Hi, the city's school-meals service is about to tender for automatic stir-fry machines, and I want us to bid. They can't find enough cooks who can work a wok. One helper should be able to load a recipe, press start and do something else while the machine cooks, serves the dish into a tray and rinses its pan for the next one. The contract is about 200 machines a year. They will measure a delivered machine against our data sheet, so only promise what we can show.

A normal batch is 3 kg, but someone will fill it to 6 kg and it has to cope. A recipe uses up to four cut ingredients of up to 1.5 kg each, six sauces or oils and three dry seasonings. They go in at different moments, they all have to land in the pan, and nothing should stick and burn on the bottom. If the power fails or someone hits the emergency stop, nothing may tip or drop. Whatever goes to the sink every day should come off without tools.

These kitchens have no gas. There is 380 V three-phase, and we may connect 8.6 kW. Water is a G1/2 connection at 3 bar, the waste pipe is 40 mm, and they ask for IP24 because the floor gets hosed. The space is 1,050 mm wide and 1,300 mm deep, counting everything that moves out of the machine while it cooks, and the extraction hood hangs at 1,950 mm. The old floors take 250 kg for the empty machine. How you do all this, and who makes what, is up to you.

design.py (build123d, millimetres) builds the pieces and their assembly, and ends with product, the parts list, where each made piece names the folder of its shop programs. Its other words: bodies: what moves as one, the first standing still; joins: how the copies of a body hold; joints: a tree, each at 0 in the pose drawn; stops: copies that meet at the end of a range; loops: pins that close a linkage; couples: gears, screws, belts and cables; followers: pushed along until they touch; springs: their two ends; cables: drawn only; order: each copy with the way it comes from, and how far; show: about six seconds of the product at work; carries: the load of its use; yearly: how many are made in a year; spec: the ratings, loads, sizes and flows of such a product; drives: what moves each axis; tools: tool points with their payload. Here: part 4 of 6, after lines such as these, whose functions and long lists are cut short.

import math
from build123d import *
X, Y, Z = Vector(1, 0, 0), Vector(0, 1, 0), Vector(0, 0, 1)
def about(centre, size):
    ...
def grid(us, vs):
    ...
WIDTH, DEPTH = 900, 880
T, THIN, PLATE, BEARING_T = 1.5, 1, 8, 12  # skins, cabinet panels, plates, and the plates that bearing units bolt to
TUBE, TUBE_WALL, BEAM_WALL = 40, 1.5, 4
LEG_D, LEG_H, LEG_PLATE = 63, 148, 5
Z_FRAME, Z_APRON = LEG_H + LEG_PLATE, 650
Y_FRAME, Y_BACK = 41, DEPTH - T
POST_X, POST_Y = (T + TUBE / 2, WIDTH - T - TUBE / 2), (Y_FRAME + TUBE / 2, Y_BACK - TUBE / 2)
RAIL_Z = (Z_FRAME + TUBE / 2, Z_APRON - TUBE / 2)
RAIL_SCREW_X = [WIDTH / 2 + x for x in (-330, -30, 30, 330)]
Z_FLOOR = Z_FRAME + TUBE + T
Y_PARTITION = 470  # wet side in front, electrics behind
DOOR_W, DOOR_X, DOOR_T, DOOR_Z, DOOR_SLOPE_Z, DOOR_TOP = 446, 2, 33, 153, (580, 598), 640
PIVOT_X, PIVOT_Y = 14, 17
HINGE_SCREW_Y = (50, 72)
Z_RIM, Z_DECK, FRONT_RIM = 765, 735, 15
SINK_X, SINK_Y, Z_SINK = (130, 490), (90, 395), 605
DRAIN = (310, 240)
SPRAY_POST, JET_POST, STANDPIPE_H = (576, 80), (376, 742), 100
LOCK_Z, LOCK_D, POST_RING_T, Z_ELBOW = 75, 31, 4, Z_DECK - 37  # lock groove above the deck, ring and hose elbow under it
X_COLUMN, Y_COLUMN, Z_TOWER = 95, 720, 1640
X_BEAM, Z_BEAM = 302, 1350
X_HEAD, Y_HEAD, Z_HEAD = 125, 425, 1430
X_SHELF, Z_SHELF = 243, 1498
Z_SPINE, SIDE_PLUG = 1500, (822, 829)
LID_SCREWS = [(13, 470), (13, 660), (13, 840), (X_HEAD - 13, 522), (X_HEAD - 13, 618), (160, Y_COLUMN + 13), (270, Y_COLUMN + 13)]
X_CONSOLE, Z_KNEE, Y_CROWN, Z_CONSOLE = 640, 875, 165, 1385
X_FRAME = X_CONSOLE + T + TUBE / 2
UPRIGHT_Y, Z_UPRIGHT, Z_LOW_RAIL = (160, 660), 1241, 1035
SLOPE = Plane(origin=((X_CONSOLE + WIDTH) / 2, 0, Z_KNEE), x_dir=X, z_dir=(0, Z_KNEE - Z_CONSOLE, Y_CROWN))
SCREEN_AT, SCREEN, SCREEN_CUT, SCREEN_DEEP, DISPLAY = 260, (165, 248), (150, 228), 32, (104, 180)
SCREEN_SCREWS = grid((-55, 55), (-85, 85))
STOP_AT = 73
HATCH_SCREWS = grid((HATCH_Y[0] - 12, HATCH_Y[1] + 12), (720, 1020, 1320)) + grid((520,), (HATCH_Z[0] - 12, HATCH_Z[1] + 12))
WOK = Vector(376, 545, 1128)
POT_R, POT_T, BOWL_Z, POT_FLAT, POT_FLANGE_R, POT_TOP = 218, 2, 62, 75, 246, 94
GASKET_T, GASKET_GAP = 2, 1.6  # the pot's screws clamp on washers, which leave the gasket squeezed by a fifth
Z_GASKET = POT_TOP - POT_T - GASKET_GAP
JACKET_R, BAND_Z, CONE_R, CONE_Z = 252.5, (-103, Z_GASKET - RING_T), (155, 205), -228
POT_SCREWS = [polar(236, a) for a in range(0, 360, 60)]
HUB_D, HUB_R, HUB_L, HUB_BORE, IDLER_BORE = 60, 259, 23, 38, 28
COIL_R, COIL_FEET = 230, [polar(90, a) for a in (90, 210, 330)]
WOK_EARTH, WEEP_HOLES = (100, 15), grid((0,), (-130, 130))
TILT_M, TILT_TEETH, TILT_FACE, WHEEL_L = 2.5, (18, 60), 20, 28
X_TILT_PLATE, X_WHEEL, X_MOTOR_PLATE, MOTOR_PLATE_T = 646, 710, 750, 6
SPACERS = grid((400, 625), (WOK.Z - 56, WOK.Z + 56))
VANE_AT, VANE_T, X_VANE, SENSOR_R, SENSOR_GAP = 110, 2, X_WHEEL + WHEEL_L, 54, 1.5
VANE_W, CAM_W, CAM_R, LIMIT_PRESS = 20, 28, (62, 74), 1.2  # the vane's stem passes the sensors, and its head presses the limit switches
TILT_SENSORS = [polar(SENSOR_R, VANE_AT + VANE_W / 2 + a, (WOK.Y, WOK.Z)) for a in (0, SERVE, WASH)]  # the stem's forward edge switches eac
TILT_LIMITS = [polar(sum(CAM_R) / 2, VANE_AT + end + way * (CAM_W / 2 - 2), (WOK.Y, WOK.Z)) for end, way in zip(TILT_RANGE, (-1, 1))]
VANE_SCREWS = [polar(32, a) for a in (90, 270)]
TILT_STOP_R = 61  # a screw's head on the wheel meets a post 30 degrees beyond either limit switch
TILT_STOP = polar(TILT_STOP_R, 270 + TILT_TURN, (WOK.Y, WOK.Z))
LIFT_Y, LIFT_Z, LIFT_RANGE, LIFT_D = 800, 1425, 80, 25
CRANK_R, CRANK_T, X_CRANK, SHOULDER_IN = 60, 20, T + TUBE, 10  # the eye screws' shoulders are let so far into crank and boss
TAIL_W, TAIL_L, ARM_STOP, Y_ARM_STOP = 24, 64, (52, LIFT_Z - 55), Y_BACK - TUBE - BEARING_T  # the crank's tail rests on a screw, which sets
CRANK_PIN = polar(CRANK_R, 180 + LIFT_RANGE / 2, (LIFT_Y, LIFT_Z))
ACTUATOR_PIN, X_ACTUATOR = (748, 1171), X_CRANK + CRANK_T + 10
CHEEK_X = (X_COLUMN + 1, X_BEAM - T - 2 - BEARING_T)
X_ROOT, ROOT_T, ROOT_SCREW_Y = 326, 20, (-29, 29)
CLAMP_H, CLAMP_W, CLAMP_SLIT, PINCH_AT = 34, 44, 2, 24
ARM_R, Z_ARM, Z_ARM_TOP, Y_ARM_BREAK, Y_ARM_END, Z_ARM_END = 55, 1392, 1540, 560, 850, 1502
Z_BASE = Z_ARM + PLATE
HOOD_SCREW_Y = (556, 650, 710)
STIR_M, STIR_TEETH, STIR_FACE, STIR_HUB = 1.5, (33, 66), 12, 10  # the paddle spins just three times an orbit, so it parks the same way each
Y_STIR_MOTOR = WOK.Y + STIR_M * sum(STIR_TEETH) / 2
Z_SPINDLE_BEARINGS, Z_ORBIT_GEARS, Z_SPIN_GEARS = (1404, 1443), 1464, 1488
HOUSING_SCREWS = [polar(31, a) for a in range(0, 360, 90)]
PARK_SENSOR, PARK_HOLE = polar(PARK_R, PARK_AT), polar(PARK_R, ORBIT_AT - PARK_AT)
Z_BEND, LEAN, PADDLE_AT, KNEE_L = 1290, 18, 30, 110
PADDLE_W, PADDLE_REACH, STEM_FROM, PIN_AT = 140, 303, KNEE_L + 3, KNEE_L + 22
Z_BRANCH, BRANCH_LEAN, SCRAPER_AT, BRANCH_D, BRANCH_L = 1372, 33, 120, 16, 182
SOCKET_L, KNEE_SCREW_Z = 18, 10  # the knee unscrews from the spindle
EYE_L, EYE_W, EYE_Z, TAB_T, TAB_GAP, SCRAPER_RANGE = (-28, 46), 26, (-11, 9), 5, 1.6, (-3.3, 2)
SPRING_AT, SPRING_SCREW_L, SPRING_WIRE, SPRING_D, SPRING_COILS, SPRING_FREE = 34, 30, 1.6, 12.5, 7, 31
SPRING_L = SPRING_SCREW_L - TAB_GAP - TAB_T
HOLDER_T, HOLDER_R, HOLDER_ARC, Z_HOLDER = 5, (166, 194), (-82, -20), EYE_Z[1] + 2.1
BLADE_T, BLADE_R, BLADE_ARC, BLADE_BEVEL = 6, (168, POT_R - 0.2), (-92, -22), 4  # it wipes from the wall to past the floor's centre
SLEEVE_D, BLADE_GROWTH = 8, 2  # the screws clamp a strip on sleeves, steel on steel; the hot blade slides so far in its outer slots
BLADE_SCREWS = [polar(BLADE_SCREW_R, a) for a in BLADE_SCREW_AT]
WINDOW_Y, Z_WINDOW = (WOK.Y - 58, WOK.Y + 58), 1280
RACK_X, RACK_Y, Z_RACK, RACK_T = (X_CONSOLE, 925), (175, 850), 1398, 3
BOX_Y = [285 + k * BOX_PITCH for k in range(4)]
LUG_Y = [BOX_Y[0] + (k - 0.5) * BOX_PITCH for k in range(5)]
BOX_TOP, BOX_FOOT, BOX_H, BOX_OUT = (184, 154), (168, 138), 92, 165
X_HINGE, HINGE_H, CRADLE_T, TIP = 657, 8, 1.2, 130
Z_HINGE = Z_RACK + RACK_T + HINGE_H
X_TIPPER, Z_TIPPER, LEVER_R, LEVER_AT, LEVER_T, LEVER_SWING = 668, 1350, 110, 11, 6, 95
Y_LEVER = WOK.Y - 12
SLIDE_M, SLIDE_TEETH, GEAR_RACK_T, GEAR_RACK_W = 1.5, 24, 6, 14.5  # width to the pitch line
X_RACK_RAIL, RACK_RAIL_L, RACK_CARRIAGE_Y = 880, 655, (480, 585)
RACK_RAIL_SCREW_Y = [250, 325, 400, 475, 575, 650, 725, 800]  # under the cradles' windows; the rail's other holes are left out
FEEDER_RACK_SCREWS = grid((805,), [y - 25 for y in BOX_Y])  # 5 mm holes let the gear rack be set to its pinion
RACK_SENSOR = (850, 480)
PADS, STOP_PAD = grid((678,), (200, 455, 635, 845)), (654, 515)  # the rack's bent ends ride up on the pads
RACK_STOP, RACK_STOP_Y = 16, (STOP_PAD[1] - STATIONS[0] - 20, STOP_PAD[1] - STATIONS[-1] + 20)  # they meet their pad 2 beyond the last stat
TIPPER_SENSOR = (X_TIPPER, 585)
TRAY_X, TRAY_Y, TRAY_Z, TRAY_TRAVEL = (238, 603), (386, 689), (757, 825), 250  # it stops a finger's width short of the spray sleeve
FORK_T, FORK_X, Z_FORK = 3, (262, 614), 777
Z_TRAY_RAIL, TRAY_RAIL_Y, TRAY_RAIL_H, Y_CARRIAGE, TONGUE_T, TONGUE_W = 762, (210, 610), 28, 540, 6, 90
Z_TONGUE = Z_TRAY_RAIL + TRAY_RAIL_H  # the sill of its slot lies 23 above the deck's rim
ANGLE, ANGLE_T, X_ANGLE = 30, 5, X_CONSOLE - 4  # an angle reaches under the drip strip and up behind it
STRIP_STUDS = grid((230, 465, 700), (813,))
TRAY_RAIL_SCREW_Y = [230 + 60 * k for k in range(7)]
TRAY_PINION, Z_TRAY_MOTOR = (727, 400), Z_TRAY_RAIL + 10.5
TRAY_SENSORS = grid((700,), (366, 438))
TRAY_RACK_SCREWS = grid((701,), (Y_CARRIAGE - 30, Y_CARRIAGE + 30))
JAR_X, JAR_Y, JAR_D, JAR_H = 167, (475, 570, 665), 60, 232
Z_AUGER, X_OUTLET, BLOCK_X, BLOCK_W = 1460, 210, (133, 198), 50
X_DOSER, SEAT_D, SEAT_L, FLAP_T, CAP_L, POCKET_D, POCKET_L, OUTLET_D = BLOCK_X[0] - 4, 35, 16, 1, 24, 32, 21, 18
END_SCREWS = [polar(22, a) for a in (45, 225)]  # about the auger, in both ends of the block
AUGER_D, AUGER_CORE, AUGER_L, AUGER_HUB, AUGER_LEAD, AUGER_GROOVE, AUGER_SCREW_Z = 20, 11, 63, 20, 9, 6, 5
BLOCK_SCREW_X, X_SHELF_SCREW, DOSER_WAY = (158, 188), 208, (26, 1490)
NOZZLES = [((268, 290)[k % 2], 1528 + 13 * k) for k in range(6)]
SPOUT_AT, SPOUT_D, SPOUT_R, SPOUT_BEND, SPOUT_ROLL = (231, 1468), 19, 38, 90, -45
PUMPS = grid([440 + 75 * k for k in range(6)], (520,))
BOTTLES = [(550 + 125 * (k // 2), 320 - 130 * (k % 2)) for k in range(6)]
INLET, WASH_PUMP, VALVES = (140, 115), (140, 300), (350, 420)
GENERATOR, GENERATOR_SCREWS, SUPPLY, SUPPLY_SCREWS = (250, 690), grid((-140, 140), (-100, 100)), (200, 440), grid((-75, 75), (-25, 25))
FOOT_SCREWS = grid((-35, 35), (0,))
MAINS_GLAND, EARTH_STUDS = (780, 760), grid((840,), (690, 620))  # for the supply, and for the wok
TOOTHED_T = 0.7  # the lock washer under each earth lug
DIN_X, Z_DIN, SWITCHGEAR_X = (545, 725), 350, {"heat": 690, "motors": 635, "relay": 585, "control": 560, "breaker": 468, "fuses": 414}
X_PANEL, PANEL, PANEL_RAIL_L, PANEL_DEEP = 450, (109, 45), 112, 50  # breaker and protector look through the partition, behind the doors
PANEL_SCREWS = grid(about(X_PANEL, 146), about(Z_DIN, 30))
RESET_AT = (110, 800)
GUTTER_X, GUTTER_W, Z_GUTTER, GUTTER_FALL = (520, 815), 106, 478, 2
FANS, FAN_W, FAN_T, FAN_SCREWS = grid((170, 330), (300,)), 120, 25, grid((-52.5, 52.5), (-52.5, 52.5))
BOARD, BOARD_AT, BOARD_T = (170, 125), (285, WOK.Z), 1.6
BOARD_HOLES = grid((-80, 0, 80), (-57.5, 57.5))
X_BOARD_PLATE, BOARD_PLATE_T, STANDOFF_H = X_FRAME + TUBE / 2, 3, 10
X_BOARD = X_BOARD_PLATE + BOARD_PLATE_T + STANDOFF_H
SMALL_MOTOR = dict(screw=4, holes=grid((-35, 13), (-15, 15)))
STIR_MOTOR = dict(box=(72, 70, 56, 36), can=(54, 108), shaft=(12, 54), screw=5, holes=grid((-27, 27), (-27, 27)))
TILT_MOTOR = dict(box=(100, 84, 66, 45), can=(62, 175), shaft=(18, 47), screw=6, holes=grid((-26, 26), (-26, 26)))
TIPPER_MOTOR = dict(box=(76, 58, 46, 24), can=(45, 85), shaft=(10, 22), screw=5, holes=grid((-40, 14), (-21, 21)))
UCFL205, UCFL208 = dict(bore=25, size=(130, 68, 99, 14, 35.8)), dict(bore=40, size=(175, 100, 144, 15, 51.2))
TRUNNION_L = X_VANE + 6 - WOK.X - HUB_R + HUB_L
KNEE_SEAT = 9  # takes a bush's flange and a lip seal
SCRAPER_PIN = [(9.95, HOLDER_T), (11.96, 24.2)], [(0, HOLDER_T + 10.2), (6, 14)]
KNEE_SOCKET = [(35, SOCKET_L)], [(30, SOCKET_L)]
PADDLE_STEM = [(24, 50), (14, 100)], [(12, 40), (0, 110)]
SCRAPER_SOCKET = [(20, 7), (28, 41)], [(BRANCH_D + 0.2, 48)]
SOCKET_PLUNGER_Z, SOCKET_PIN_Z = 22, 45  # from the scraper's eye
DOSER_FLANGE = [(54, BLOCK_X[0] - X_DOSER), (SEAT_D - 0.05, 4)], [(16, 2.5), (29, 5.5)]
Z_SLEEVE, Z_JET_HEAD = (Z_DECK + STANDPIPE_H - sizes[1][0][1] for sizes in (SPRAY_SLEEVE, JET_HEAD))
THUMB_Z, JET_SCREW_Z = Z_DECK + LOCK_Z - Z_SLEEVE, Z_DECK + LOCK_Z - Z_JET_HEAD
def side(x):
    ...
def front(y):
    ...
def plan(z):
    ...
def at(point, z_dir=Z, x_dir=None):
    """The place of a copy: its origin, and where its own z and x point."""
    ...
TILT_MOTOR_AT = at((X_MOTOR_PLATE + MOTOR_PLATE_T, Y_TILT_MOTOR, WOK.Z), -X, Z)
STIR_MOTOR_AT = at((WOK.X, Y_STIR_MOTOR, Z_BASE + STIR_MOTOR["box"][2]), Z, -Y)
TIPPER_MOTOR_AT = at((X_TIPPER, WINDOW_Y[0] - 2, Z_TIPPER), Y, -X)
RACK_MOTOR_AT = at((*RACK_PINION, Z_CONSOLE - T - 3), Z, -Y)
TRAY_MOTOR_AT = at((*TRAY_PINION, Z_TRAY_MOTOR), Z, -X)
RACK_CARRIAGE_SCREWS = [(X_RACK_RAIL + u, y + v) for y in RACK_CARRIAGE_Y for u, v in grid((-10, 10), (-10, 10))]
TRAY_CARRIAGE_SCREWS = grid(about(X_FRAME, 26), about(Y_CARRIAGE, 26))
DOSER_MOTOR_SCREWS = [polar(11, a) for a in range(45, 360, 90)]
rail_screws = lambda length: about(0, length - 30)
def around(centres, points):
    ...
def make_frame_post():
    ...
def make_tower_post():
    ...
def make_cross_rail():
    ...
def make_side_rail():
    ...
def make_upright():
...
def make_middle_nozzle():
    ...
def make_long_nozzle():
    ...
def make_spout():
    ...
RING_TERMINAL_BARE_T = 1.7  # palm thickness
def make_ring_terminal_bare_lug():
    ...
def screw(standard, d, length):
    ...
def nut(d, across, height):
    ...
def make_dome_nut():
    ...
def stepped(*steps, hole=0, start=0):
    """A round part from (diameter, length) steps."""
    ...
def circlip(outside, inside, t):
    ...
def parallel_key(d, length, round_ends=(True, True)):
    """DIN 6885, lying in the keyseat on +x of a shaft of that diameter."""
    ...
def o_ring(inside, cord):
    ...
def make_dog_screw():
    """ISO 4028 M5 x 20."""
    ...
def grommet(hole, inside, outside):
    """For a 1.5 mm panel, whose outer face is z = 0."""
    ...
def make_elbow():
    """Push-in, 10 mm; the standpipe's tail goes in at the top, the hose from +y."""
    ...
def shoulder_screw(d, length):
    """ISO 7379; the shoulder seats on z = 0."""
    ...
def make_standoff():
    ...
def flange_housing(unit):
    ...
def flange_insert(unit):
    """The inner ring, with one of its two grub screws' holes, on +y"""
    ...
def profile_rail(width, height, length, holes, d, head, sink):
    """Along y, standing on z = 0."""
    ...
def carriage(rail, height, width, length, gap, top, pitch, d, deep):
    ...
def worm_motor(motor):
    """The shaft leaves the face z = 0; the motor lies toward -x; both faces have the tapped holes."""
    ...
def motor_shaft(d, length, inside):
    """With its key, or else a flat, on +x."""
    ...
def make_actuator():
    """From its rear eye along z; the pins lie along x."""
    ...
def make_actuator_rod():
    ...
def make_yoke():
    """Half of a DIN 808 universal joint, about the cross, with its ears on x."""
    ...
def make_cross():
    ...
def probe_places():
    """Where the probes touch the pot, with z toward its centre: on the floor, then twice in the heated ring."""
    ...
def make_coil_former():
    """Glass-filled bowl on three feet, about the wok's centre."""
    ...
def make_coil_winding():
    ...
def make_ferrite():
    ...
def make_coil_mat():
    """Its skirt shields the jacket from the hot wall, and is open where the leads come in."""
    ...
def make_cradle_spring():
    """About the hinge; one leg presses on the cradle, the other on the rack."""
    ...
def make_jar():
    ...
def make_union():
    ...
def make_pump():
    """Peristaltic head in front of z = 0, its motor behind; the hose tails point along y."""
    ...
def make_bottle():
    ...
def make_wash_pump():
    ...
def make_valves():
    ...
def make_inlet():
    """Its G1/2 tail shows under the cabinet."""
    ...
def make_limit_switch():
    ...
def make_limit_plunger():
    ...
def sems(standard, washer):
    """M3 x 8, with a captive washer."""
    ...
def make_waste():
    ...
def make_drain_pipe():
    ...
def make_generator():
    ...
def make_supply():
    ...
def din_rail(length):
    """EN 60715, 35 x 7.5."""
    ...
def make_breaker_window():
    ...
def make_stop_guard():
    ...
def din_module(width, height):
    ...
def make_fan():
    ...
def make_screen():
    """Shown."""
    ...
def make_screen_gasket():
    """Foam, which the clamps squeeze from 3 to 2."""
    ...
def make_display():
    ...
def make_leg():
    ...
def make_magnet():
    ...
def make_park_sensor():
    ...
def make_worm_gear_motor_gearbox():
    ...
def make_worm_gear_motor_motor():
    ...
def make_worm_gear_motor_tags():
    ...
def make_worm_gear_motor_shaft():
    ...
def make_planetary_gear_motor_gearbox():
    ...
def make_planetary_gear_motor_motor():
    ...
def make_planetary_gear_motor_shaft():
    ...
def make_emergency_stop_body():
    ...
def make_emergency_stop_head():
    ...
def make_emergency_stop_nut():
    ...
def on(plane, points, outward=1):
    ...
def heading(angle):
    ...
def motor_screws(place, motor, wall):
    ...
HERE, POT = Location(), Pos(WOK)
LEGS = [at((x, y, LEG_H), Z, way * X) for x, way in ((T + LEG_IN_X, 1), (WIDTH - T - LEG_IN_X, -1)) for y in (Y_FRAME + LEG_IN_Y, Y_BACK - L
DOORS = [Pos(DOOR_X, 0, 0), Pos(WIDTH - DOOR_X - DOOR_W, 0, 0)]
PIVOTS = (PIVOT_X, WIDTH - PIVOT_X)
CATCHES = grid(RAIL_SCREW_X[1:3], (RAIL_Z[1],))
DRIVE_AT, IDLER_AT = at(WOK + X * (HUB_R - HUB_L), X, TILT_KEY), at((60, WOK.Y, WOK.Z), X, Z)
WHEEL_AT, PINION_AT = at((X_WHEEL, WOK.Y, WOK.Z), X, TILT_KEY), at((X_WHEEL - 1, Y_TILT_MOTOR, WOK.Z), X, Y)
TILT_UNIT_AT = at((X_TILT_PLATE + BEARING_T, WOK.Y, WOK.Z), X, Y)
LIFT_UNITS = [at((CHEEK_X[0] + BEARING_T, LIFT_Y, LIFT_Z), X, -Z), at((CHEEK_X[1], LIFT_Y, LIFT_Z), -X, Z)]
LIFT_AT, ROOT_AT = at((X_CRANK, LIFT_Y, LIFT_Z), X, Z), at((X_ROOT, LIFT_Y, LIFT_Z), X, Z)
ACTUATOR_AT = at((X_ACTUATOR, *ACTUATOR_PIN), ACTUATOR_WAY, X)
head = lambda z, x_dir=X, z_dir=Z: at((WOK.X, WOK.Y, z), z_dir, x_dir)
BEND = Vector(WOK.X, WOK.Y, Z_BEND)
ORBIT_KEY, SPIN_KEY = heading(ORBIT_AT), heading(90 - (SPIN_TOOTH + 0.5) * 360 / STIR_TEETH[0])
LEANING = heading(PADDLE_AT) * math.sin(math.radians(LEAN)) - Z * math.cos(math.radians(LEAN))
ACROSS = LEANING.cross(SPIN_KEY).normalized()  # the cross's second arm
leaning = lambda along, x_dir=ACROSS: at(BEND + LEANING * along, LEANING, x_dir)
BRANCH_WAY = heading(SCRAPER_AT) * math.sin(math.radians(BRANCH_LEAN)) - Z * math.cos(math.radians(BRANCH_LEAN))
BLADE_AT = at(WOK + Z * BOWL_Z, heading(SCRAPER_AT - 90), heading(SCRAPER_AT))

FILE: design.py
EYE_AT, BLADE_FACE = BLADE_AT * HINGE_AT, BLADE_AT * Pos(0, 0, Z_HOLDER - BLADE_T)
SOCKET_AT = EYE_AT * at((EYE_L[0], 0, 0), -X)
PLUNGERS = [leaning(PIN_AT) * at((PADDLE_STEM[0][0][0] / 2, 0, 0), X), SOCKET_AT * at((SCRAPER_SOCKET[0][1][0] / 2, 0, SOCKET_PLUNGER_Z), X)]
SCRAPER_PIN_AT, SPRING_SEAT = EYE_AT * at((0, 0, Z_HOLDER + HOLDER_T), -Z), EYE_AT * at((SPRING_AT, TAB_FACE - TAB_T, Z_SPRING), -Y)
SCRAPER_PIN_END = SCRAPER_PIN_AT * Pos(0, 0, sum(length for _, length in SCRAPER_PIN[0]))
stir_gear = lambda z: at((WOK.X, Y_STIR_MOTOR, z), Z, Y)
CRADLES = [Pos(X_HINGE, y, Z_HINGE) for y in BOX_Y]
TIPPER_HUB_AT = at((X_TIPPER, WINDOW_Y[0] + 3.5, Z_TIPPER), Y, (math.cos(math.radians(LEVER_SWING / 2)), 0, -math.sin(math.radians(LEVER_SWING / 2))))
ROLLER_AT = at((X_TIPPER + LEVER_TIP[0], Y_LEVER + LEVER_T, Z_TIPPER + LEVER_TIP[1]), Y)
SLIDE_PINIONS = [RACK_MOTOR_AT * at((0, 0, 17), -Z, X), TRAY_MOTOR_AT * at((0, 0, 17), -Z, X)]
SMALL_MOTORS = [RACK_MOTOR_AT, TRAY_MOTOR_AT]
DOSERS = [at((X_DOSER, y, Z_AUGER), X, Y) for y in JAR_Y]
AUGERS = [place * Pos(0, 0, 5) for place in DOSERS]
UNIONS = on(front(Y_COLUMN), NOZZLES)
STANDPIPES = [foot * Pos(0, 0, -28) for foot in POST_FEET]
ELBOWS = [foot * at((0, 0, Z_ELBOW - Z_DECK), Z, way * X) for foot, way in zip(POST_FEET, (1, -1))]
SLEEVE_AT, JET_HEAD_AT = at((*SPRAY_POST, Z_SLEEVE), Z, heading(0)), POST_FEET[1] * at((0, 0, Z_JET_HEAD - Z_DECK), Z, -X)
SCREEN_PLACE, STOP_PLACE = on(SLOPE, [(0, SCREEN_AT), (0, STOP_AT, 0.5)])
din = lambda x: at((x, Y_PARTITION + T, Z_DIN), Y, X)
panel = lambda x: at((x, Y_PARTITION + T + PANEL_DEEP, Z_DIN), -Y, X)
RESET_PLACE = at((WIDTH, *RESET_AT), X, Y)
SENSOR_NUTS = [*on(plan(Z_WINDOW - 2), [TIPPER_SENSOR], -1), *on(plan(Z_CONSOLE - T - 3), [RACK_SENSOR], -1), *on(plan(Z_TRAY_MOTOR), TRAY_SENSORS, -1),
               *on(side(X_MOTOR_PLATE + MOTOR_PLATE_T), TILT_SENSORS + TILT_LIMITS)]

LIMITS = on(side(X_VANE + VANE_T - LIMIT_PRESS), TILT_LIMITS, -1)
FAN_PLACES = [*on(front(Y_BACK), FANS), POT * Pos(0, 0, CONE_Z + T)]
FAN_BOLTS = [place * at((*p, -below), -Z) for place, below in zip(FAN_PLACES, (THIN, THIN, T)) for p in FAN_SCREWS]
EARTHS = [at((*EARTH_STUDS[0], Z_FLOOR), Z, Y), at((*EARTH_STUDS[1], Z_FLOOR), Z, -Y), POT * Pos(*WOK_EARTH, CONE_Z + T)]
UNIT_BOLTS = [place * Pos(x, 0, unit["size"][3]) for place, unit in ((TILT_UNIT_AT, UCFL208), *((q, UCFL205) for q in LIFT_UNITS)) for x in about(0, unit["size"][2])]
SPOUT_PLACE = at((SPOUT_AT[0], Y_HEAD + 14, SPOUT_AT[1]), -Y, Vector(math.cos(math.radians(SPOUT_ROLL)), 0, math.sin(math.radians(SPOUT_ROLL))))

if __name__ == "__main__":
    tapping, button4, button3, button5 = screw("TAPPING", 4.2, 9.5), screw("ISO7380", 4, 8), screw("ISO7380", 3, 6), screw("ISO7380", 5, 10)
    frame_post, cross_rail, side_rail, upright, console_rail = make_frame_post(), make_cross_rail(), make_side_rail(), make_upright(), make_console_rail()
    leg_plate, leg, leg_nut, cabinet_side, door, strike, door_pin = make_leg_plate(), make_leg(), nut(16, 24, 14.8), make_cabinet_side(), make_door(), make_strike(), make_door_pin()
    hinge_plate, magnet, standpipe, post_seal, ferrite, spacer, cheek = make_hinge_plate(), make_magnet(), make_standpipe(), o_ring(30.5, 2.5), make_ferrite(), make_spacer(), make_cheek()
    shaft_key, lift_housing, lift_insert = parallel_key(LIFT_D, 20, (True, False)), flange_housing(UCFL205), flange_insert(UCFL205)
    bolt, bolt_washer, cap8, set5, set6, set3 = screw("ISO4017", 12, 30), stepped((24, 2.5), hole=13), screw("ISO4762", 8, 110), screw("ISO4026", 5, 6), screw("ISO4026", 6, 8), screw("ISO4026", 3, 6)
    grub, barrel, eye_screw, stir_pinion, slide_pinion = screw("ISO4026", 6, 6), stepped((12, 40), start=-40), shoulder_screw(8, 30), make_stir_pinion(), make_slide_pinion()
    inner_ring, outer_ring, bush, yoke, joint_pin = stepped((35, 9), hole=30), stepped((47, 9), hole=35.1), stepped((20, 2), (16, 12), hole=12, start=-2), make_yoke(), stepped((3, 16), start=-8)
    small_motor, small_can, small_tags, small_shaft = make_worm_gear_motor_gearbox(), make_worm_gear_motor_motor(), make_worm_gear_motor_tags(), make_worm_gear_motor_shaft()
    doser_motor, doser_can, doser_shaft, top_pin = make_planetary_gear_motor_gearbox(), make_planetary_gear_motor_motor(), make_planetary_gear_motor_shaft(), make_top_pin()
    lug, cradle, box, spring, dome_nut, pad = make_hinge_lug(), make_cradle(), make_ingredient_box(), make_cradle_spring(), make_dome_nut(), make_pad()
    mini_carriage, auger, doser_block, jar = carriage(12, 8, 27, 45, 3, 13, 20, 3, 3.5), make_auger(), make_doser_block(), make_jar()
    union, union_nut, nozzles, pump, bottle = make_union(), nut(10, 16, 5), [make_short_nozzle(), make_middle_nozzle(), make_long_nozzle()], make_pump(), make_bottle()
    sensor_nut, fork_tine, screen_clamp, standoff, fan, plug = nut(12, 18, 6), make_fork_tine(), make_screen_clamp(), make_standoff(), make_fan(), stepped((17, 2), (15.9, T), (19, 1), start=-T - 2)
    button4x10, button4x16, button4x6, button5x16, button6 = (screw("ISO7380", *size) for size in ((4, 10), (4, 16), (4, 6), (5, 16), (6, 16)))
    limit_switch, limit_plunger, carriage_screw, rail_screw = make_limit_switch(), make_limit_plunger(), sems("ISO7380", 7), screw("ISO4762", 3, 6)
    post_ring, elbow, pot_washer, rack_stop, earth_lug, earth_nut = make_post_ring(), make_elbow(), stepped((12, GASKET_GAP), hole=4.3), make_rack_stop(), make_ring_terminal_bare_lug(), nut(6, 10, 5.2)
    cap4, cap6, button8 = screw("ISO4762", 4, 14), screw("ISO4762", 6, 16), screw("ISO7380", 8, 20)
    earth_stud, earth_washer = screw("ISO7380", 6, 12), stepped((11, TOOTHED_T), hole=6.4)
    sink_end, tray_end, liner, keeper, doser_flange, doser_flap, doser_cap = make_sink_end(), make_tray_end(), make_lead_liner(), make_cradle_keeper(), make_doser_flange(), make_doser_flap(), make_doser_cap()
    probe, scraper_bush, blade_sleeve = stepped((12, 33.5), (20, 3), start=-36.5), stepped((20, 2), (16, 8), hole=12, start=-2), stepped((SLEEVE_D, BLADE_T), hole=5.3)
    auger_seal, stud, nut4 = stepped((SEAT_D, 7), hole=AUGER_D), stepped((4, 8)), nut(4, 7, 3.2)
    tapping13, tapping32, button4x40, button5x12 = screw("TAPPING", 4.2, 13), screw("TAPPING", 4.2, 32), screw("ISO7380", 4, 40), screw("ISO7380", 5, 12)
    plunger = stepped((5, 5), (10, 5.8), (14, 6), (8, 3), (16, 12), start=-10.8)
    assembly = Compound(children=[
        *[Pos(x, y, Z_FRAME) * frame_post for x, y in grid(POST_X, POST_Y) if (x, y) != (POST_X[0], POST_Y[1])],  # Frame post
        at((POST_X[0], POST_Y[1], Z_FRAME), Z, Y) * make_tower_post(),  # Tower post-1
        *[at((T + TUBE, y, z), X, -Y if (y, z) == (POST_Y[0], RAIL_Z[1]) else Y) * cross_rail for z in RAIL_Z for y in POST_Y],  # Cross rail
        *[at((x, Y_FRAME + TUBE, z), Y) * side_rail for z, middle in zip(RAIL_Z, (WIDTH / 2, X_FRAME)) for x in (*POST_X, middle)],  # Side rail
        *[Pos(x, y, Z_APRON) * upright for x, y in [*grid((X_FRAME,), UPRIGHT_Y), (POST_X[0], Y_COLUMN + T + TUBE / 2)]],  # Upright
        *[at((X_FRAME, UPRIGHT_Y[0] + TUBE / 2, z), Y) * console_rail for z in (Z_LOW_RAIL, Z_UPRIGHT - TUBE / 2)],  # Console rail
        at((X_FRAME, UPRIGHT_Y[0] + TUBE / 2, Z_TRAY_RAIL - TUBE / 2), Y, Z) * make_tray_beam(),  # Tray beam-1
        at((T + TUBE, POST_Y[1], Z_SPINE + TUBE / 2), X, Y) * make_spine(),  # Spine-1
        *[place * leg_plate for place in LEGS],  # Leg plate
        *[place * Pos(0, 0, LEG_PLATE) * leg_nut for place in LEGS],  # Leg nut
        *[place * Pos(0, 0, -LEG_H) * leg for place in LEGS],  # Leg
        HERE * make_cabinet_floor(),  # Cabinet floor-1
        HERE * make_partition(),  # Partition-1
        Pos(GUTTER_X[0], 0, Z_GUTTER) * Rot(0, GUTTER_FALL, 0) * make_gutter(),  # Gutter-1
        HERE * make_bay_roof(),  # Bay roof-1
        HERE * make_air_duct(),  # Air duct-1
        *[place * cabinet_side for place in (HERE, Pos(WIDTH, 0, LEG_H + Z_APRON) * Rot(0, 180, 0))],  # Cabinet side
        HERE * make_cabinet_back(),  # Cabinet back-1
        *[place * tapping for place in on(front(Y_BACK + THIN), grid(RAIL_SCREW_X, RAIL_Z), -1)],  # Back screw
        *[place * door for place in DOORS],  # Door
        DOORS[0] * make_left_grip(),  # Left grip-1
        DOORS[1] * make_right_grip(),  # Right grip-1
        *[place * strike for place in on(front(DOOR_T), [(x, z - 3) for x, z in CATCHES], -1)],  # Strike
        *[place * magnet for place in on(front(Y_FRAME), CATCHES)],  # Door magnet
        *[place * tapping for place in on(front(Y_FRAME - 2), CATCHES)],  # Magnet screw
        *[at((x, PIVOT_Y, Z_APRON + T), -Z) * top_pin for x in PIVOTS],  # Top pin
        *[Pos(x, PIVOT_Y, LEG_H - LEG_PLATE) * door_pin for x in PIVOTS],  # Door pin
        *[Pos(x, 0, LEG_H - LEG_PLATE) * hinge_plate for x in PIVOTS],  # Hinge plate
        *[place * button5 for place in on(plan(LEG_H - LEG_PLATE), grid(PIVOTS, HINGE_SCREW_Y), -1)],  # Hinge screw
        HERE * make_deck(),  # Deck-1
        HERE * make_sink(),  # Sink-1
        *[Pos(x, 0, 0) * sink_end for x in (SINK_X[0] - T, SINK_X[1])],  # Sink end
        HERE * make_front(),  # Front-1
        HERE * make_splash_guard(),  # Splash guard-1
        HERE * make_rear_wall(),  # Rear wall-1
        *[place * standpipe for place in STANDPIPES],  # Standpipe
        *[place * Pos(0, 0, STANDPIPE_H + 19.7) * post_seal for place in STANDPIPES],  # Standpipe seal
        *[foot * Pos(0, 0, -T - POST_RING_T) * post_ring for foot in POST_FEET],  # Post ring
        *[place * elbow for place in ELBOWS],  # Hose elbow
        SLEEVE_AT * make_spray_sleeve(),  # Spray sleeve-1
        SLEEVE_AT * at((LOCK_D / 2 + 20, 0, THUMB_Z), X) * stepped((3.5, 2.5), (5, 17.5), (14, 6), start=-20),  # Thumb screw-1
        JET_HEAD_AT * make_jet_head(),  # Jet head-1
        JET_HEAD_AT * at((LOCK_D / 2 + 20, 0, JET_SCREW_Z), X) * make_dog_screw(),  # Jet head screw-1
        HERE * make_left_skin(),  # Left skin-1
        HERE * make_inner_skin(),  # Inner skin-1
        HERE * make_plinth(),  # Plinth-1
        HERE * make_arm_wrap(),  # Arm wrap-1
        HERE * make_beam(),  # Beam-1
        HERE * make_head_box(),  # Head box-1
        HERE * make_head_wall(),  # Head wall-1
        HERE * make_shelf(),  # Shelf-1
        *[place * tapping for place in on(plan(Z_SHELF), grid((X_SHELF_SCREW,), JAR_Y))],  # Shelf screw
        HERE * make_tower_lid(),  # Tower lid-1
        *[place * tapping for place in on(plan(Z_TOWER), LID_SCREWS)],  # Lid screw
        HERE * make_tower_back(),  # Tower back-1
        *[place * tapping for place in on(front(Y_BACK + THIN), TOWER_BACK_SCREWS, -1)],  # Tower screw
        *[place * plug for place in (at((X_COLUMN, *ACTUATOR_PIN), X), at((0, *SIDE_PLUG), -X))],  # Hole plug
        on(front(Y_COLUMN), [DOSER_WAY])[0] * grommet(20, 15, 25),  # Grommet-1
        on(front(Y_COLUMN), [SPOUT_AT])[0] * grommet(14, 10, 18),  # Hose grommet-1
        HERE * make_console_wall(),  # Console wall-1
        HERE * make_drip_strip(),  # Drip strip-1
        *[place * stud for place in on(side(X_CONSOLE), STRIP_STUDS)],  # Strip stud
        *[place * nut4 for place in on(side(X_CONSOLE + T), STRIP_STUDS)],  # Strip nut
        HERE * make_right_skin(),  # Right skin-1
        HERE * make_hatch(),  # Hatch-1
        *[place * tapping for place in on(side(WIDTH + THIN), HATCH_SCREWS)],  # Hatch screw
        POT * make_jacket_band(),  # Jacket band-1
        POT * make_carrier_ring(),  # Carrier ring-1
        DRIVE_AT * make_wok_hub(),  # Wok hub-1
        at(WOK - X * HUB_R, X, Z) * make_idler_hub(),  # Idler hub-1
        POT * make_top_ring(),  # Top ring-1
        POT * make_jacket_cone(),  # Jacket cone-1
        POT * make_pot_gasket(),  # Pot gasket-1
        *[POT * place * pot_washer for place in on(plan(Z_GASKET), POT_SCREWS)],  # Pot washer
        POT * make_pot(),  # Pot-1
        POT * make_collar(),  # Collar-1
        *[POT * place * button4 for place in on(plan(POT_TOP), POT_SCREWS)],  # Pot screw
        POT * make_coil_former(),  # Coil former-1
        POT * make_coil_winding(),  # Coil winding-1
        POT * make_coil_mat(),  # Coil mat-1
        *[POT * Rot(0, 0, a) * ferrite for a in range(27, 360, 40)],  # Ferrite
        *[POT * place * probe for place in probe_places()[:2]],  # Pot probe
        POT * probe_places()[2] * stepped((12, 33.5), (16, 3), start=-36.5),  # Pot limiter-1
        *[POT * place * button6 for place in on(plan(CONE_Z), COIL_FEET, -1)],  # Coil screw
        DRIVE_AT * make_drive_trunnion(),  # Drive trunnion-1
        *[DRIVE_AT * at((0, 0, z), way) * liner for z, way in ((-2, Z), (TRUNNION_L + 2, -Z))],  # Lead liner
        IDLER_AT * Pos(0, 0, 0.2) * make_idler_trunnion(),  # Idler trunnion-1
        IDLER_AT * stepped((37, 3), hole=13, start=-3),  # Idler washer-1
        IDLER_AT * at((0, 0, -3), -Z) * screw("ISO4762", 12, 90),  # Idler screw-1
        DRIVE_AT * Pos(0, 0, TRUNNION_SEATS[0][1] - 22) * parallel_key(HUB_BORE, 22, (False, True)),  # Hub key-1
        DRIVE_AT * Pos(0, 0, TRUNNION_SEATS[1][0]) * parallel_key(HUB_BORE, 25, (True, False)),  # Wheel key-1
        at((0, WOK.Y, WOK.Z), X) * make_idler_housing(),  # Idler housing-1
        at((0, WOK.Y, WOK.Z), X) * make_idler_cap(),  # Idler cap-1
        at((3.85, WOK.Y, WOK.Z), X) * o_ring(60, 2),  # Cap seal-1
        IDLER_AT * stepped((40, 20), hole=30),  # Idler inner ring-1
        IDLER_AT * stepped((62, 20), hole=40.1),  # Idler outer ring-1
        IDLER_AT * Pos(0, 0, -2) * circlip(65, 55, 2),  # Idler circlip-1
        at((X_COLUMN - 7, WOK.Y, WOK.Z), X) * stepped((52, 7), hole=39.98),  # Idler seal-1
        at((X_CONSOLE - 3, WOK.Y, WOK.Z), X) * make_seal_ring(),  # Seal ring-1
        at((X_CONSOLE + 1, WOK.Y, WOK.Z), X) * stepped((52, 7), hole=39.98),  # Drive seal-1
        HERE * make_tilt_plate(),  # Tilt plate-1
        at((X_TILT_PLATE + 1, *TILT_STOP), X) * make_tilt_stop(),  # Tilt stop-1
        TILT_UNIT_AT * flange_housing(UCFL208),  # Tilt bearing-1
        TILT_UNIT_AT * flange_insert(UCFL208),  # Tilt insert-1
        *[place * at((0, unit["bore"] / 2 + 5.97, unit["size"][4] - 4.5), Y) * grub for place, unit in ((TILT_UNIT_AT, UCFL208), *((q, UCFL205) for q in LIFT_UNITS))],  # Insert screw
        *[place * bolt_washer for place in UNIT_BOLTS],  # Bearing washer
        *[place * Pos(0, 0, 2.5) * bolt for place in UNIT_BOLTS],  # Bearing bolt
        WHEEL_AT * make_tilt_wheel(),  # Tilt wheel-1
        WHEEL_AT * at((TILT_STOP_R, 0, 0), -Z) * screw("ISO4762", 8, 16),  # Wheel stop screw-1
        WHEEL_AT * Pos(0, 0, WHEEL_L) * circlip(43, 36, 1.75),  # Wheel circlip-1
        WHEEL_AT * Pos(0, 0, WHEEL_L) * make_vane(),  # Vane-1
        *[WHEEL_AT * Pos(*p, WHEEL_L + VANE_T) * button5 for p in VANE_SCREWS],  # Vane screw
        *[place * spacer for place in on(side(X_TILT_PLATE + BEARING_T), SPACERS)],  # Spacer
        HERE * make_motor_plate(),  # Motor plate-1
        *[place * cap8 for place in on(side(X_MOTOR_PLATE + MOTOR_PLATE_T), SPACERS)],  # Spacer screw
        TILT_MOTOR_AT * worm_motor(TILT_MOTOR),  # Tilt motor-1
        TILT_MOTOR_AT * Rot(0, 0, 90) * motor_shaft(*TILT_MOTOR["shaft"], 60),  # Tilt motor shaft-1
        *[place * cap6 for place in motor_screws(TILT_MOTOR_AT, TILT_MOTOR, MOTOR_PLATE_T)],  # Tilt motor screw
        PINION_AT * make_tilt_pinion(),  # Tilt pinion-1
        *[place * barrel for place in on(side(X_VANE + VANE_T + SENSOR_GAP), TILT_SENSORS, -1)],  # Tilt sensor
        *[place * limit_switch for place in LIMITS],  # Limit switch
        *[place * limit_plunger for place in LIMITS],  # Limit plunger
        *[Pos(x, 0, 0) * cheek for x in CHEEK_X],  # Cheek
        *[place * lift_housing for place in LIFT_UNITS],  # Lift bearing
        *[place * lift_insert for place in LIFT_UNITS],  # Lift insert
        LIFT_AT * make_lift_shaft(),  # Lift shaft-1
        LIFT_AT * make_lift_crank(),  # Lift crank-1
        *[place * shaft_key for place in (LIFT_AT * at((0, 0, CRANK_T), -Z), ROOT_AT)],  # Lift key
        LIFT_AT * at((LIFT_D / 2 + 11, 0, CRANK_T / 2), X) * set6,  # Lift set screw-1
        HERE * make_arm_stop_lug(),  # Arm stop lug-1
        at((ARM_STOP[0], LIFT_Y + TAIL_W / 2 + 50, ARM_STOP[1]), Y) * screw("ISO4017", 8, 50),  # Arm stop screw-1
        at((ARM_STOP[0], Y_ARM_STOP + BEARING_T, ARM_STOP[1]), Y) * nut(8, 13, 6.8),  # Arm stop nut-1
        at((X_CRANK, *ACTUATOR_PIN), X) * make_actuator_boss(),  # Actuator boss-1
        ACTUATOR_AT * make_actuator(),  # Actuator-1
        ACTUATOR_AT * make_actuator_rod(),  # Actuator rod-1
        *[place * eye_screw for place in on(side(X_CRANK + CRANK_T - SHOULDER_IN), [ACTUATOR_PIN, CRANK_PIN])],  # Eye screw
        at((X_BEAM + 0.5, LIFT_Y, LIFT_Z), X) * make_pivot_collar(),  # Pivot collar-1
        ROOT_AT * make_arm_root(),  # Arm root-1
        ROOT_AT * at((PINCH_AT, -CLAMP_W / 2, ROOT_T / 2), -Y) * screw("ISO4762", 8, 40),  # Pinch screw-1
        ROOT_AT * Pos(0, 0, ROOT_T) * circlip(31, 23.9, 1.2),  # Lift circlip-1
        *[place * button8 for place in on(plan(Z_ARM), ROOT_SCREWS, -1)],  # Root screw
        HERE * make_arm_base(),  # Arm base-1
        HERE * make_hood(),  # Hood-1
        HERE * make_hood_top(),  # Hood top-1
        *[place * button4 for way in (-1, 1) for place in on(side(WOK.X + way * ARM_R), grid(HOOD_SCREW_Y, (Z_ARM + PLATE / 2,)), way)],  # Hood screw
        head(Z_ARM) * make_spindle_housing(),  # Spindle housing-1
        *[place * button4x16 for place in on(plan(Z_ARM), around([(WOK.X, WOK.Y)], [*HOUSING_SCREWS, PARK_SENSOR]), -1)],  # Housing screw
        head(Z_BASE) * Pos(*PARK_SENSOR) * make_park_sensor(),  # Park sensor-1
        head(Z_ARM) * stepped((47, 7), hole=35),  # Spindle seal-1
        *[head(z) * inner_ring for z in Z_SPINDLE_BEARINGS],  # Spindle inner ring
        *[head(z) * outer_ring for z in Z_SPINDLE_BEARINGS],  # Spindle outer ring
        head(Z_SPINDLE_BEARINGS[0] + 9) * make_bearing_spacer(),  # Bearing spacer-1
        head(Z_BEND, ORBIT_KEY) * make_spindle(),  # Spindle-1
        head(Z_BEND + SPINDLE_SEAT[0], ORBIT_KEY) * parallel_key(30, 20),  # Spindle key-1
        head(Z_ORBIT_GEARS + STIR_FACE, ORBIT_KEY, -Z) * make_orbit_wheel(),  # Orbit wheel-1
        head(Z_ORBIT_GEARS) * at((*PARK_SENSOR, 0), -Z) * screw("ISO4762", 6, 10),  # Park screw-1
        head(Z_ORBIT_GEARS + STIR_FACE) * circlip(37, 28.6, 1.5),  # Spindle circlip-1
        *[place * bush for place in (head(Z_BEND + 40), head(Z_SPIN_GEARS - 2.5, X, -Z), leaning(40), leaning(KNEE_L - KNEE_SEAT) * Rot(180, 0, 0))],  # Shaft bush
        leaning(KNEE_L - 7) * stepped((22, 7), hole=11.96),  # Knee seal-1
        head(Z_BEND + 12, SPIN_KEY) * make_inner_shaft(),  # Inner shaft-1
        head(Z_BEND + 12 + INNER_SEAT[0], SPIN_KEY) * parallel_key(12, 20),  # Inner key-1
        *[place * stir_pinion for place in (stir_gear(Z_ORBIT_GEARS), head(Z_SPIN_GEARS, SPIN_KEY))],  # Stir pinion
        stir_gear(Z_SPIN_GEARS) * make_spin_wheel(),  # Spin wheel-1
        *[place * at((13.5, 0, STIR_FACE + STIR_HUB / 2), X) * set5 for place in (stir_gear(Z_ORBIT_GEARS), stir_gear(Z_SPIN_GEARS), head(Z_SPIN_GEARS, SPIN_KEY))],  # Gear set screw
        PINION_AT * at((17.5, 0, TILT_FACE + 8), X) * set5,  # Gear set screw-4
        STIR_MOTOR_AT * worm_motor(STIR_MOTOR),  # Stir motor-1
        STIR_MOTOR_AT * Rot(0, 0, 180) * motor_shaft(*STIR_MOTOR["shaft"], 50),  # Stir motor shaft-1
        *[place * button5x16 for place in on(plan(Z_ARM), around([(WOK.X, Y_STIR_MOTOR)], STIR_MOTOR["holes"]), -1)],  # Stir motor screw
        *[place * yoke for place in (head(Z_BEND, SPIN_KEY), leaning(0))],  # Joint yoke
        at(BEND, SPIN_KEY.cross(ACROSS), SPIN_KEY) * make_cross(),  # Joint cross-1
        *[place * at((0, 0, 12 + JOINT_PIN_Z), X) * joint_pin for place in (head(Z_BEND, SPIN_KEY), leaning(0))],  # Joint pin
        leaning(-6, LEANING.cross(Z).cross(LEANING).normalized() * -1) * make_knee(),  # Knee-1
        head(Z_BEND, ORBIT_KEY) * make_knee_socket(),  # Knee socket-1
        *[head(Z_BEND + KNEE_SCREW_Z, ORBIT_KEY) * at(way * KNEE_SOCKET[0][0][0] / 2, way) * button4 for way in (Y, -Y)],  # Knee screw
        leaning(12) * make_paddle_shaft(),  # Paddle shaft-1
        leaning(STEM_FROM) * make_paddle_stem(),  # Paddle stem-1
        leaning(0) * at((0, 0, 0), X, Y) * make_paddle(),  # Paddle-1
        *[place * plunger for place in PLUNGERS],  # Stirrer plunger
        at(Vector(WOK.X, WOK.Y, Z_BRANCH) + BRANCH_WAY * BRANCH_FROM, BRANCH_WAY, BRANCH_WAY.cross(Z).cross(BRANCH_WAY).normalized()) * make_branch_rod(),  # Branch rod-1
        EYE_AT * make_scraper_eye(),  # Scraper eye-1
        SOCKET_AT * make_scraper_socket(),  # Scraper socket-1
        SOCKET_AT * at((0, 0, SOCKET_PIN_Z), X) * stepped((6, 28), start=-14),  # Socket pin-1
        *[EYE_AT * at((0, 0, z), way) * scraper_bush for z, way in zip(EYE_Z, (Z, -Z))],  # Scraper bush
        SCRAPER_PIN_AT * make_scraper_pin(),  # Scraper pin-1
        SCRAPER_PIN_END * stepped((18, 1.6), hole=6.4),  # Pin washer-1
        SCRAPER_PIN_END * Pos(0, 0, 1.6) * screw("ISO7380", 6, 10),  # Pin screw-1
        EYE_AT * make_spring_tab(),  # Spring tab-1

        SPRING_SEAT * make_scraper_spring(),  # Scraper spring-1
        SPRING_SEAT * Pos(0, 0, SPRING_L - SPRING_SCREW_L) * shoulder_screw(8, SPRING_SCREW_L),  # Spring screw-1
        BLADE_AT * Pos(0, 0, Z_HOLDER) * make_blade_holder(),  # Blade holder-1
        BLADE_FACE * make_blade(),  # Blade-1
        *[BLADE_FACE * Pos(*p) * blade_sleeve for p in BLADE_SCREWS],  # Blade sleeve
        BLADE_FACE * Pos(0, 0, -T) * make_blade_strip(),  # Blade strip-1
        *[BLADE_FACE * place * button5x12 for place in on(plan(-T), BLADE_SCREWS, -1)],  # Blade screw
        HERE * make_rack(),  # Rack-1
        *[Pos(STOP_PAD[0], y, Z_RACK - PLATE) * rack_stop for y in RACK_STOP_Y],  # Rack stop
        *[place * lug for y in LUG_Y for place in on(front(y), [(X_HINGE, Z_HINGE)])],  # Hinge lug
        at((X_HINGE, (LUG_Y[0] + LUG_Y[-1] - ROD_L) / 2, Z_HINGE), Y) * make_hinge_rod(),  # Hinge rod-1
        *[at((X_HINGE, y + way * RACK_T / 2, Z_HINGE), way * Y) * dome_nut for y, way in ((LUG_Y[0], -1), (LUG_Y[-1], 1))],  # Rod nut
        *[place * cradle for place in CRADLES],  # Cradle
        *[place * keeper for place in CRADLES],  # Cradle keeper
        *[place * spring for place in CRADLES],  # Cradle spring
        *[place * Pos(BOX_OUT, 0, CRADLE_T - HINGE_H) * box for place in CRADLES],  # Ingredient box
        Pos(FEEDER_RACK_AT) * make_feeder_gear_rack(),  # Feeder gear rack-1
        *[place * button4x10 for place in on(plan(FEEDER_RACK_AT.Z), FEEDER_RACK_SCREWS, -1)],  # Gear rack screw
        at((X_RACK_RAIL, RACK_Y[0] + 10, Z_RACK), -Z, -X) * profile_rail(12, 8, RACK_RAIL_L, [y - RACK_Y[0] - 10 for y in RACK_RAIL_SCREW_Y], 3.5, 6, 4.5),  # Rack rail-1
        *[at((X_RACK_RAIL, y, Z_RACK), -Z, -X) * mini_carriage for y in RACK_CARRIAGE_Y],  # Rack carriage
        *[place * rail_screw for place in on(plan(Z_RACK - 3.5), grid((X_RACK_RAIL,), RACK_RAIL_SCREW_Y), -1)],  # Rack rail screw
        *[place * carriage_screw for place in on(plan(Z_CONSOLE - T - 3), RACK_CARRIAGE_SCREWS, -1)],  # Rack carriage screw
        *[Pos(*p, Z_CONSOLE) * pad for p in (*PADS, STOP_PAD)],  # Pad
        *[place * tapping for place in on(plan(Z_CONSOLE - T), [*PADS, STOP_PAD], -1)],  # Pad screw
        HERE * make_doubler(),  # Doubler-1
        *[place * small_motor for place in SMALL_MOTORS],  # Slide motor
        *[place * small_can for place in SMALL_MOTORS],  # Slide motor can
        *[place * small_tags for place in SMALL_MOTORS],  # Slide motor tags
        *[place * small_shaft for place in SMALL_MOTORS],  # Slide motor shaft
        *[place * button4x10 for place in motor_screws(RACK_MOTOR_AT, SMALL_MOTOR, T + 3)],  # Rack motor screw
        *[place * button4 for place in motor_screws(TRAY_MOTOR_AT, SMALL_MOTOR, 3)],  # Tray motor screw
        *[place * slide_pinion for place in SLIDE_PINIONS],  # Slide pinion
        *[place * at((9, 0, 9), X) * set3 for place in SLIDE_PINIONS],  # Pinion screw
        *[Pos(*p) * barrel for p in [(*RACK_SENSOR, Z_RACK - 2), *((*q, Z_TONGUE - GEAR_RACK_T - 2) for q in TRAY_SENSORS)]],  # Slide sensor
        HERE * make_tipper_pocket(),  # Tipper pocket-1
        TIPPER_MOTOR_AT * worm_motor(TIPPER_MOTOR),  # Tipper motor-1
        TIPPER_MOTOR_AT * Rot(0, 0, LEVER_SWING / 2) * motor_shaft(*TIPPER_MOTOR["shaft"], 40),  # Tipper motor shaft-1
        *[place * button5 for place in motor_screws(TIPPER_MOTOR_AT, TIPPER_MOTOR, 2)],  # Tipper motor screw
        TIPPER_HUB_AT * make_tipper_hub(),  # Tipper hub-1
        TIPPER_HUB_AT * at((-12, 0, 5), -X) * screw("ISO4026", 5, 8),  # Tipper set screw-1
        on(front(Y_LEVER + LEVER_T), [(X_TIPPER, Z_TIPPER)])[0] * make_tipper_lever(),  # Tipper lever-1
        ROLLER_AT * Pos(0, 0, 0.2) * make_roller(),  # Roller-1
        ROLLER_AT * shoulder_screw(6, 12),  # Roller screw-1
        at((X_TIPPER, WINDOW_Y[1] - 1, Z_TIPPER), Y) * stepped((15, 1), (10, 4), hole=8.04),  # Tipper bush-1
        TIPPER_HUB_AT * Pos(0, 0, 111) * shoulder_screw(8, 6),  # Tipper pivot-1
        Pos(*TIPPER_SENSOR, Z_WINDOW) * stepped((12, 68), start=-12),  # Tipper sensor-1
        Pos(*TIPPER_SENSOR, Z_WINDOW) * stepped((34, 18), (24, 6), hole=12),  # Sensor mount-1
        *[place * sensor_nut for place in SENSOR_NUTS],  # Sensor nut
        HERE * make_tray(),  # Tray-1
        *[Pos(x, 0, 0) * tray_end for x in (TRAY_X[0], TRAY_X[1] - THIN)],  # Tray end
        HERE * make_tray_fork(),  # Tray fork-1
        *[Pos(0, y, 0) * fork_tine for y in (FORK_Y[0], FORK_Y[1] + FORK_T)],  # Fork tine
        at((X_ANGLE, Y_CARRIAGE - TONGUE_W / 2, Z_TONGUE - ANGLE), Y, -X) * make_tongue_angle(),  # Tongue angle-1
        HERE * make_tongue(),  # Tongue-1
        Pos(TRAY_RACK_AT) * make_tray_gear_rack(),  # Tray gear rack-1
        HERE * make_tray_bracket(),  # Tray bracket-1
        Pos(X_FRAME, TRAY_RAIL_Y[0], Z_TRAY_RAIL) * profile_rail(15, 15, TRAY_RAIL_Y[1] - TRAY_RAIL_Y[0], [y - TRAY_RAIL_Y[0] for y in TRAY_RAIL_SCREW_Y], 4.5, 7.5, 5.3),  # Tray rail-1
        Pos(X_FRAME, Y_CARRIAGE, Z_TRAY_RAIL) * carriage(15, 15, 34, 61, 4.3, TRAY_RAIL_H, 26, 4, 5),  # Tray carriage-1
        *[place * cap4 for place in on(plan(Z_TRAY_RAIL + 9.7), grid((X_FRAME,), TRAY_RAIL_SCREW_Y))],  # Tray rail screw
        *[place * button4x10 for place in on(plan(Z_TONGUE + TONGUE_T), TRAY_CARRIAGE_SCREWS + TRAY_RACK_SCREWS)],  # Tongue screw
        *[place * doser_motor for place in DOSERS],  # Doser motor
        *[place * doser_can for place in DOSERS],  # Doser motor can
        *[place * doser_shaft for place in DOSERS],  # Doser motor shaft
        *[place * doser_flange for place in DOSERS],  # Doser flange
        *[place * Pos(*p, DOSER_FLANGE[1][0][1]) * button3 for place in DOSERS for p in DOSER_MOTOR_SCREWS],  # Doser motor screw
        *[place * at((*p, 0), -Z) * tapping13 for place in DOSERS for p in END_SCREWS],  # Flange screw
        *[place * auger for place in AUGERS],  # Auger
        *[place * at((8.5, 0, AUGER_SCREW_Z), X) * set3 for place in AUGERS],  # Auger screw
        *[at((BLOCK_X[0] + SEAT_L, y, Z_AUGER), -X) * auger_seal for y in JAR_Y],  # Auger seal
        *[Pos(0, y, 0) * doser_block for y in JAR_Y],  # Doser block
        *[Pos(0, y, 0) * doser_flap for y in JAR_Y],  # Doser flap
        *[Pos(0, y, 0) * doser_cap for y in JAR_Y],  # Doser cap
        *[Pos(0, y, 0) * place * tapping32 for y in JAR_Y for place in on(side(X_CAP + CAP_L), END_HOLES)],  # Cap screw
        *[place * tapping for place in on(plan(Z_HEAD), grid(BLOCK_SCREW_X, JAR_Y), -1)],  # Block screw
        *[Pos(JAR_X, y, Z_SHELF) * jar for y in JAR_Y],  # Jar
        *[place * union for place in UNIONS],  # Union
        *[place * at((0, 0, -T), -Z, Y) * union_nut for place in UNIONS],  # Union nut
        *[place * at((0, 0, 6), Z, -Y) * nozzles[0] for place in UNIONS[:2]],  # Short nozzle
        *[place * at((0, 0, 6), Z, -Y) * nozzles[1] for place in UNIONS[2:4]],  # Middle nozzle
        *[place * at((0, 0, 6), Z, -Y) * nozzles[2] for place in UNIONS[4:]],  # Long nozzle
        SPOUT_PLACE * make_spout(),  # Spout-1
        SPOUT_PLACE * stepped((18, 2), (16.4, 10), hole=10, start=-2),  # Spout sleeve-1
        *[place * pump for place in on(front(Y_PARTITION), PUMPS)],  # Dosing pump
        *[place * tapping for place in on(front(Y_PARTITION - 3), around(PUMPS, grid((-29, 29), (0,))))],  # Pump screw
        *[Pos(*p, Z_FLOOR) * bottle for p in BOTTLES],  # Bottle
        Pos(*WASH_PUMP, Z_FLOOR) * make_wash_pump(),  # Wash pump-1
        Pos(*VALVES, Z_FLOOR) * make_valves(),  # Water valves-1
        Pos(*GENERATOR, Z_FLOOR) * make_generator(),  # Generator-1
        *[place * button5 for place in on(plan(Z_FLOOR - T), around([WASH_PUMP, VALVES], FOOT_SCREWS) + around([GENERATOR], GENERATOR_SCREWS), -1)],  # Floor screw
        Pos(*INLET, Z_FLOOR) * make_inlet(),  # Water inlet-1
        at((*INLET, Z_FLOOR - T), -Z) * nut(20.955, 27, 8),  # Inlet nut-1
        Pos(*DRAIN, Z_SINK) * make_waste(),  # Waste-1
        at((*DRAIN, Z_SINK - T), -Z) * nut(48, 60, 10),  # Waste nut-1
        Pos(*DRAIN, Z_SINK - 24) * make_drain_pipe(),  # Drain pipe-1
        at((*MAINS_GLAND, Z_FLOOR - T), -Z) * stepped((32, 12), (41, 6), (36, 24), hole=14, start=-12),  # Mains gland-1
        Pos(*MAINS_GLAND, Z_FLOOR) * nut(32, 41, 7),  # Gland nut-1
        *[place * at((0, 0, -T), -Z) * earth_stud for place in EARTHS],  # Earth stud
        *[place * earth_washer for place in EARTHS],  # Earth washer
        *[place * Pos(0, 0, TOOTHED_T) * earth_lug for place in EARTHS],  # Earth lug
        *[place * Pos(0, 0, TOOTHED_T + RING_TERMINAL_BARE_T) * Rot(0, 0, 30) * earth_nut for place in EARTHS],  # Earth nut
        on(front(Y_PARTITION + T), [SUPPLY], -1)[0] * make_supply(),  # Power supply-1
        *[place * button4x6 for place in on(front(Y_PARTITION), around([SUPPLY], SUPPLY_SCREWS))],  # Supply screw
        din(sum(DIN_X) / 2) * din_rail(DIN_X[1] - DIN_X[0]),  # DIN rail-1
        HERE * make_breaker_bracket(),  # Breaker bracket-1
        panel(X_PANEL) * din_rail(PANEL_RAIL_L),  # Breaker rail-1
        on(front(Y_PARTITION), [(X_PANEL, Z_DIN)])[0] * make_breaker_window(),  # Breaker window-1
        *[place * tapping13 for place in on(front(Y_PARTITION - 3), PANEL_SCREWS)],  # Window screw
        *[place * Pos(0, 0, 1) * tapping for place in [din(x) for x, _ in DIN_SCREWS] + [panel(X_PANEL + u) for u in rail_screws(PANEL_RAIL_L)]],  # DIN screw
        panel(SWITCHGEAR_X["breaker"]) * din_module(72, 72),  # Breaker-1
        din(SWITCHGEAR_X["heat"]) * din_module(54, 86),  # Heat contactor-1
        din(SWITCHGEAR_X["motors"]) * din_module(45, 86),  # Motor contactor-1
        din(SWITCHGEAR_X["relay"]) * din_module(22.5, 100),  # Safety relay-1
        panel(SWITCHGEAR_X["fuses"]) * din_module(36, 72),  # Circuit protector-1
        din(SWITCHGEAR_X["control"]) * din_module(17.5, 72),  # Control fuse-1
        *[place * fan for place in FAN_PLACES],  # Fan
        *[place * button4x40 for place in FAN_BOLTS],  # Fan screw
        *[place * Pos(*p, 25) * nut4 for place in FAN_PLACES for p in FAN_SCREWS],  # Fan nut
        HERE * make_board_plate(),  # Board plate-1
        *[place * standoff for place in on(side(X_BOARD - STANDOFF_H), around([BOARD_AT], BOARD_HOLES))],  # Standoff
        on(side(X_BOARD), [BOARD_AT])[0] * make_controller(),  # Controller-1
        *[place * button3 for place in on(side(X_BOARD + BOARD_T), around([BOARD_AT], BOARD_HOLES))],  # Board screw
        SCREEN_PLACE * make_screen(),  # Touchscreen-1
        SCREEN_PLACE * make_display(),  # Display-1
        SCREEN_PLACE * make_screen_gasket(),  # Screen gasket-1
        *[SCREEN_PLACE * Pos(0, v, 0) * screen_clamp for _, v in SCREEN_SCREWS[:2]],  # Screen clamp
        *[SCREEN_PLACE * place * button4 for place in on(plan(-SCREEN_DEEP - T), SCREEN_SCREWS, -1)],  # Screen screw
        STOP_PLACE * make_stop_guard(),  # Stop plate-1
        STOP_PLACE * make_emergency_stop_body(),  # Stop button-1
        STOP_PLACE * make_emergency_stop_head(),  # Stop head-1
        STOP_PLACE * make_emergency_stop_nut(),  # Stop nut-1
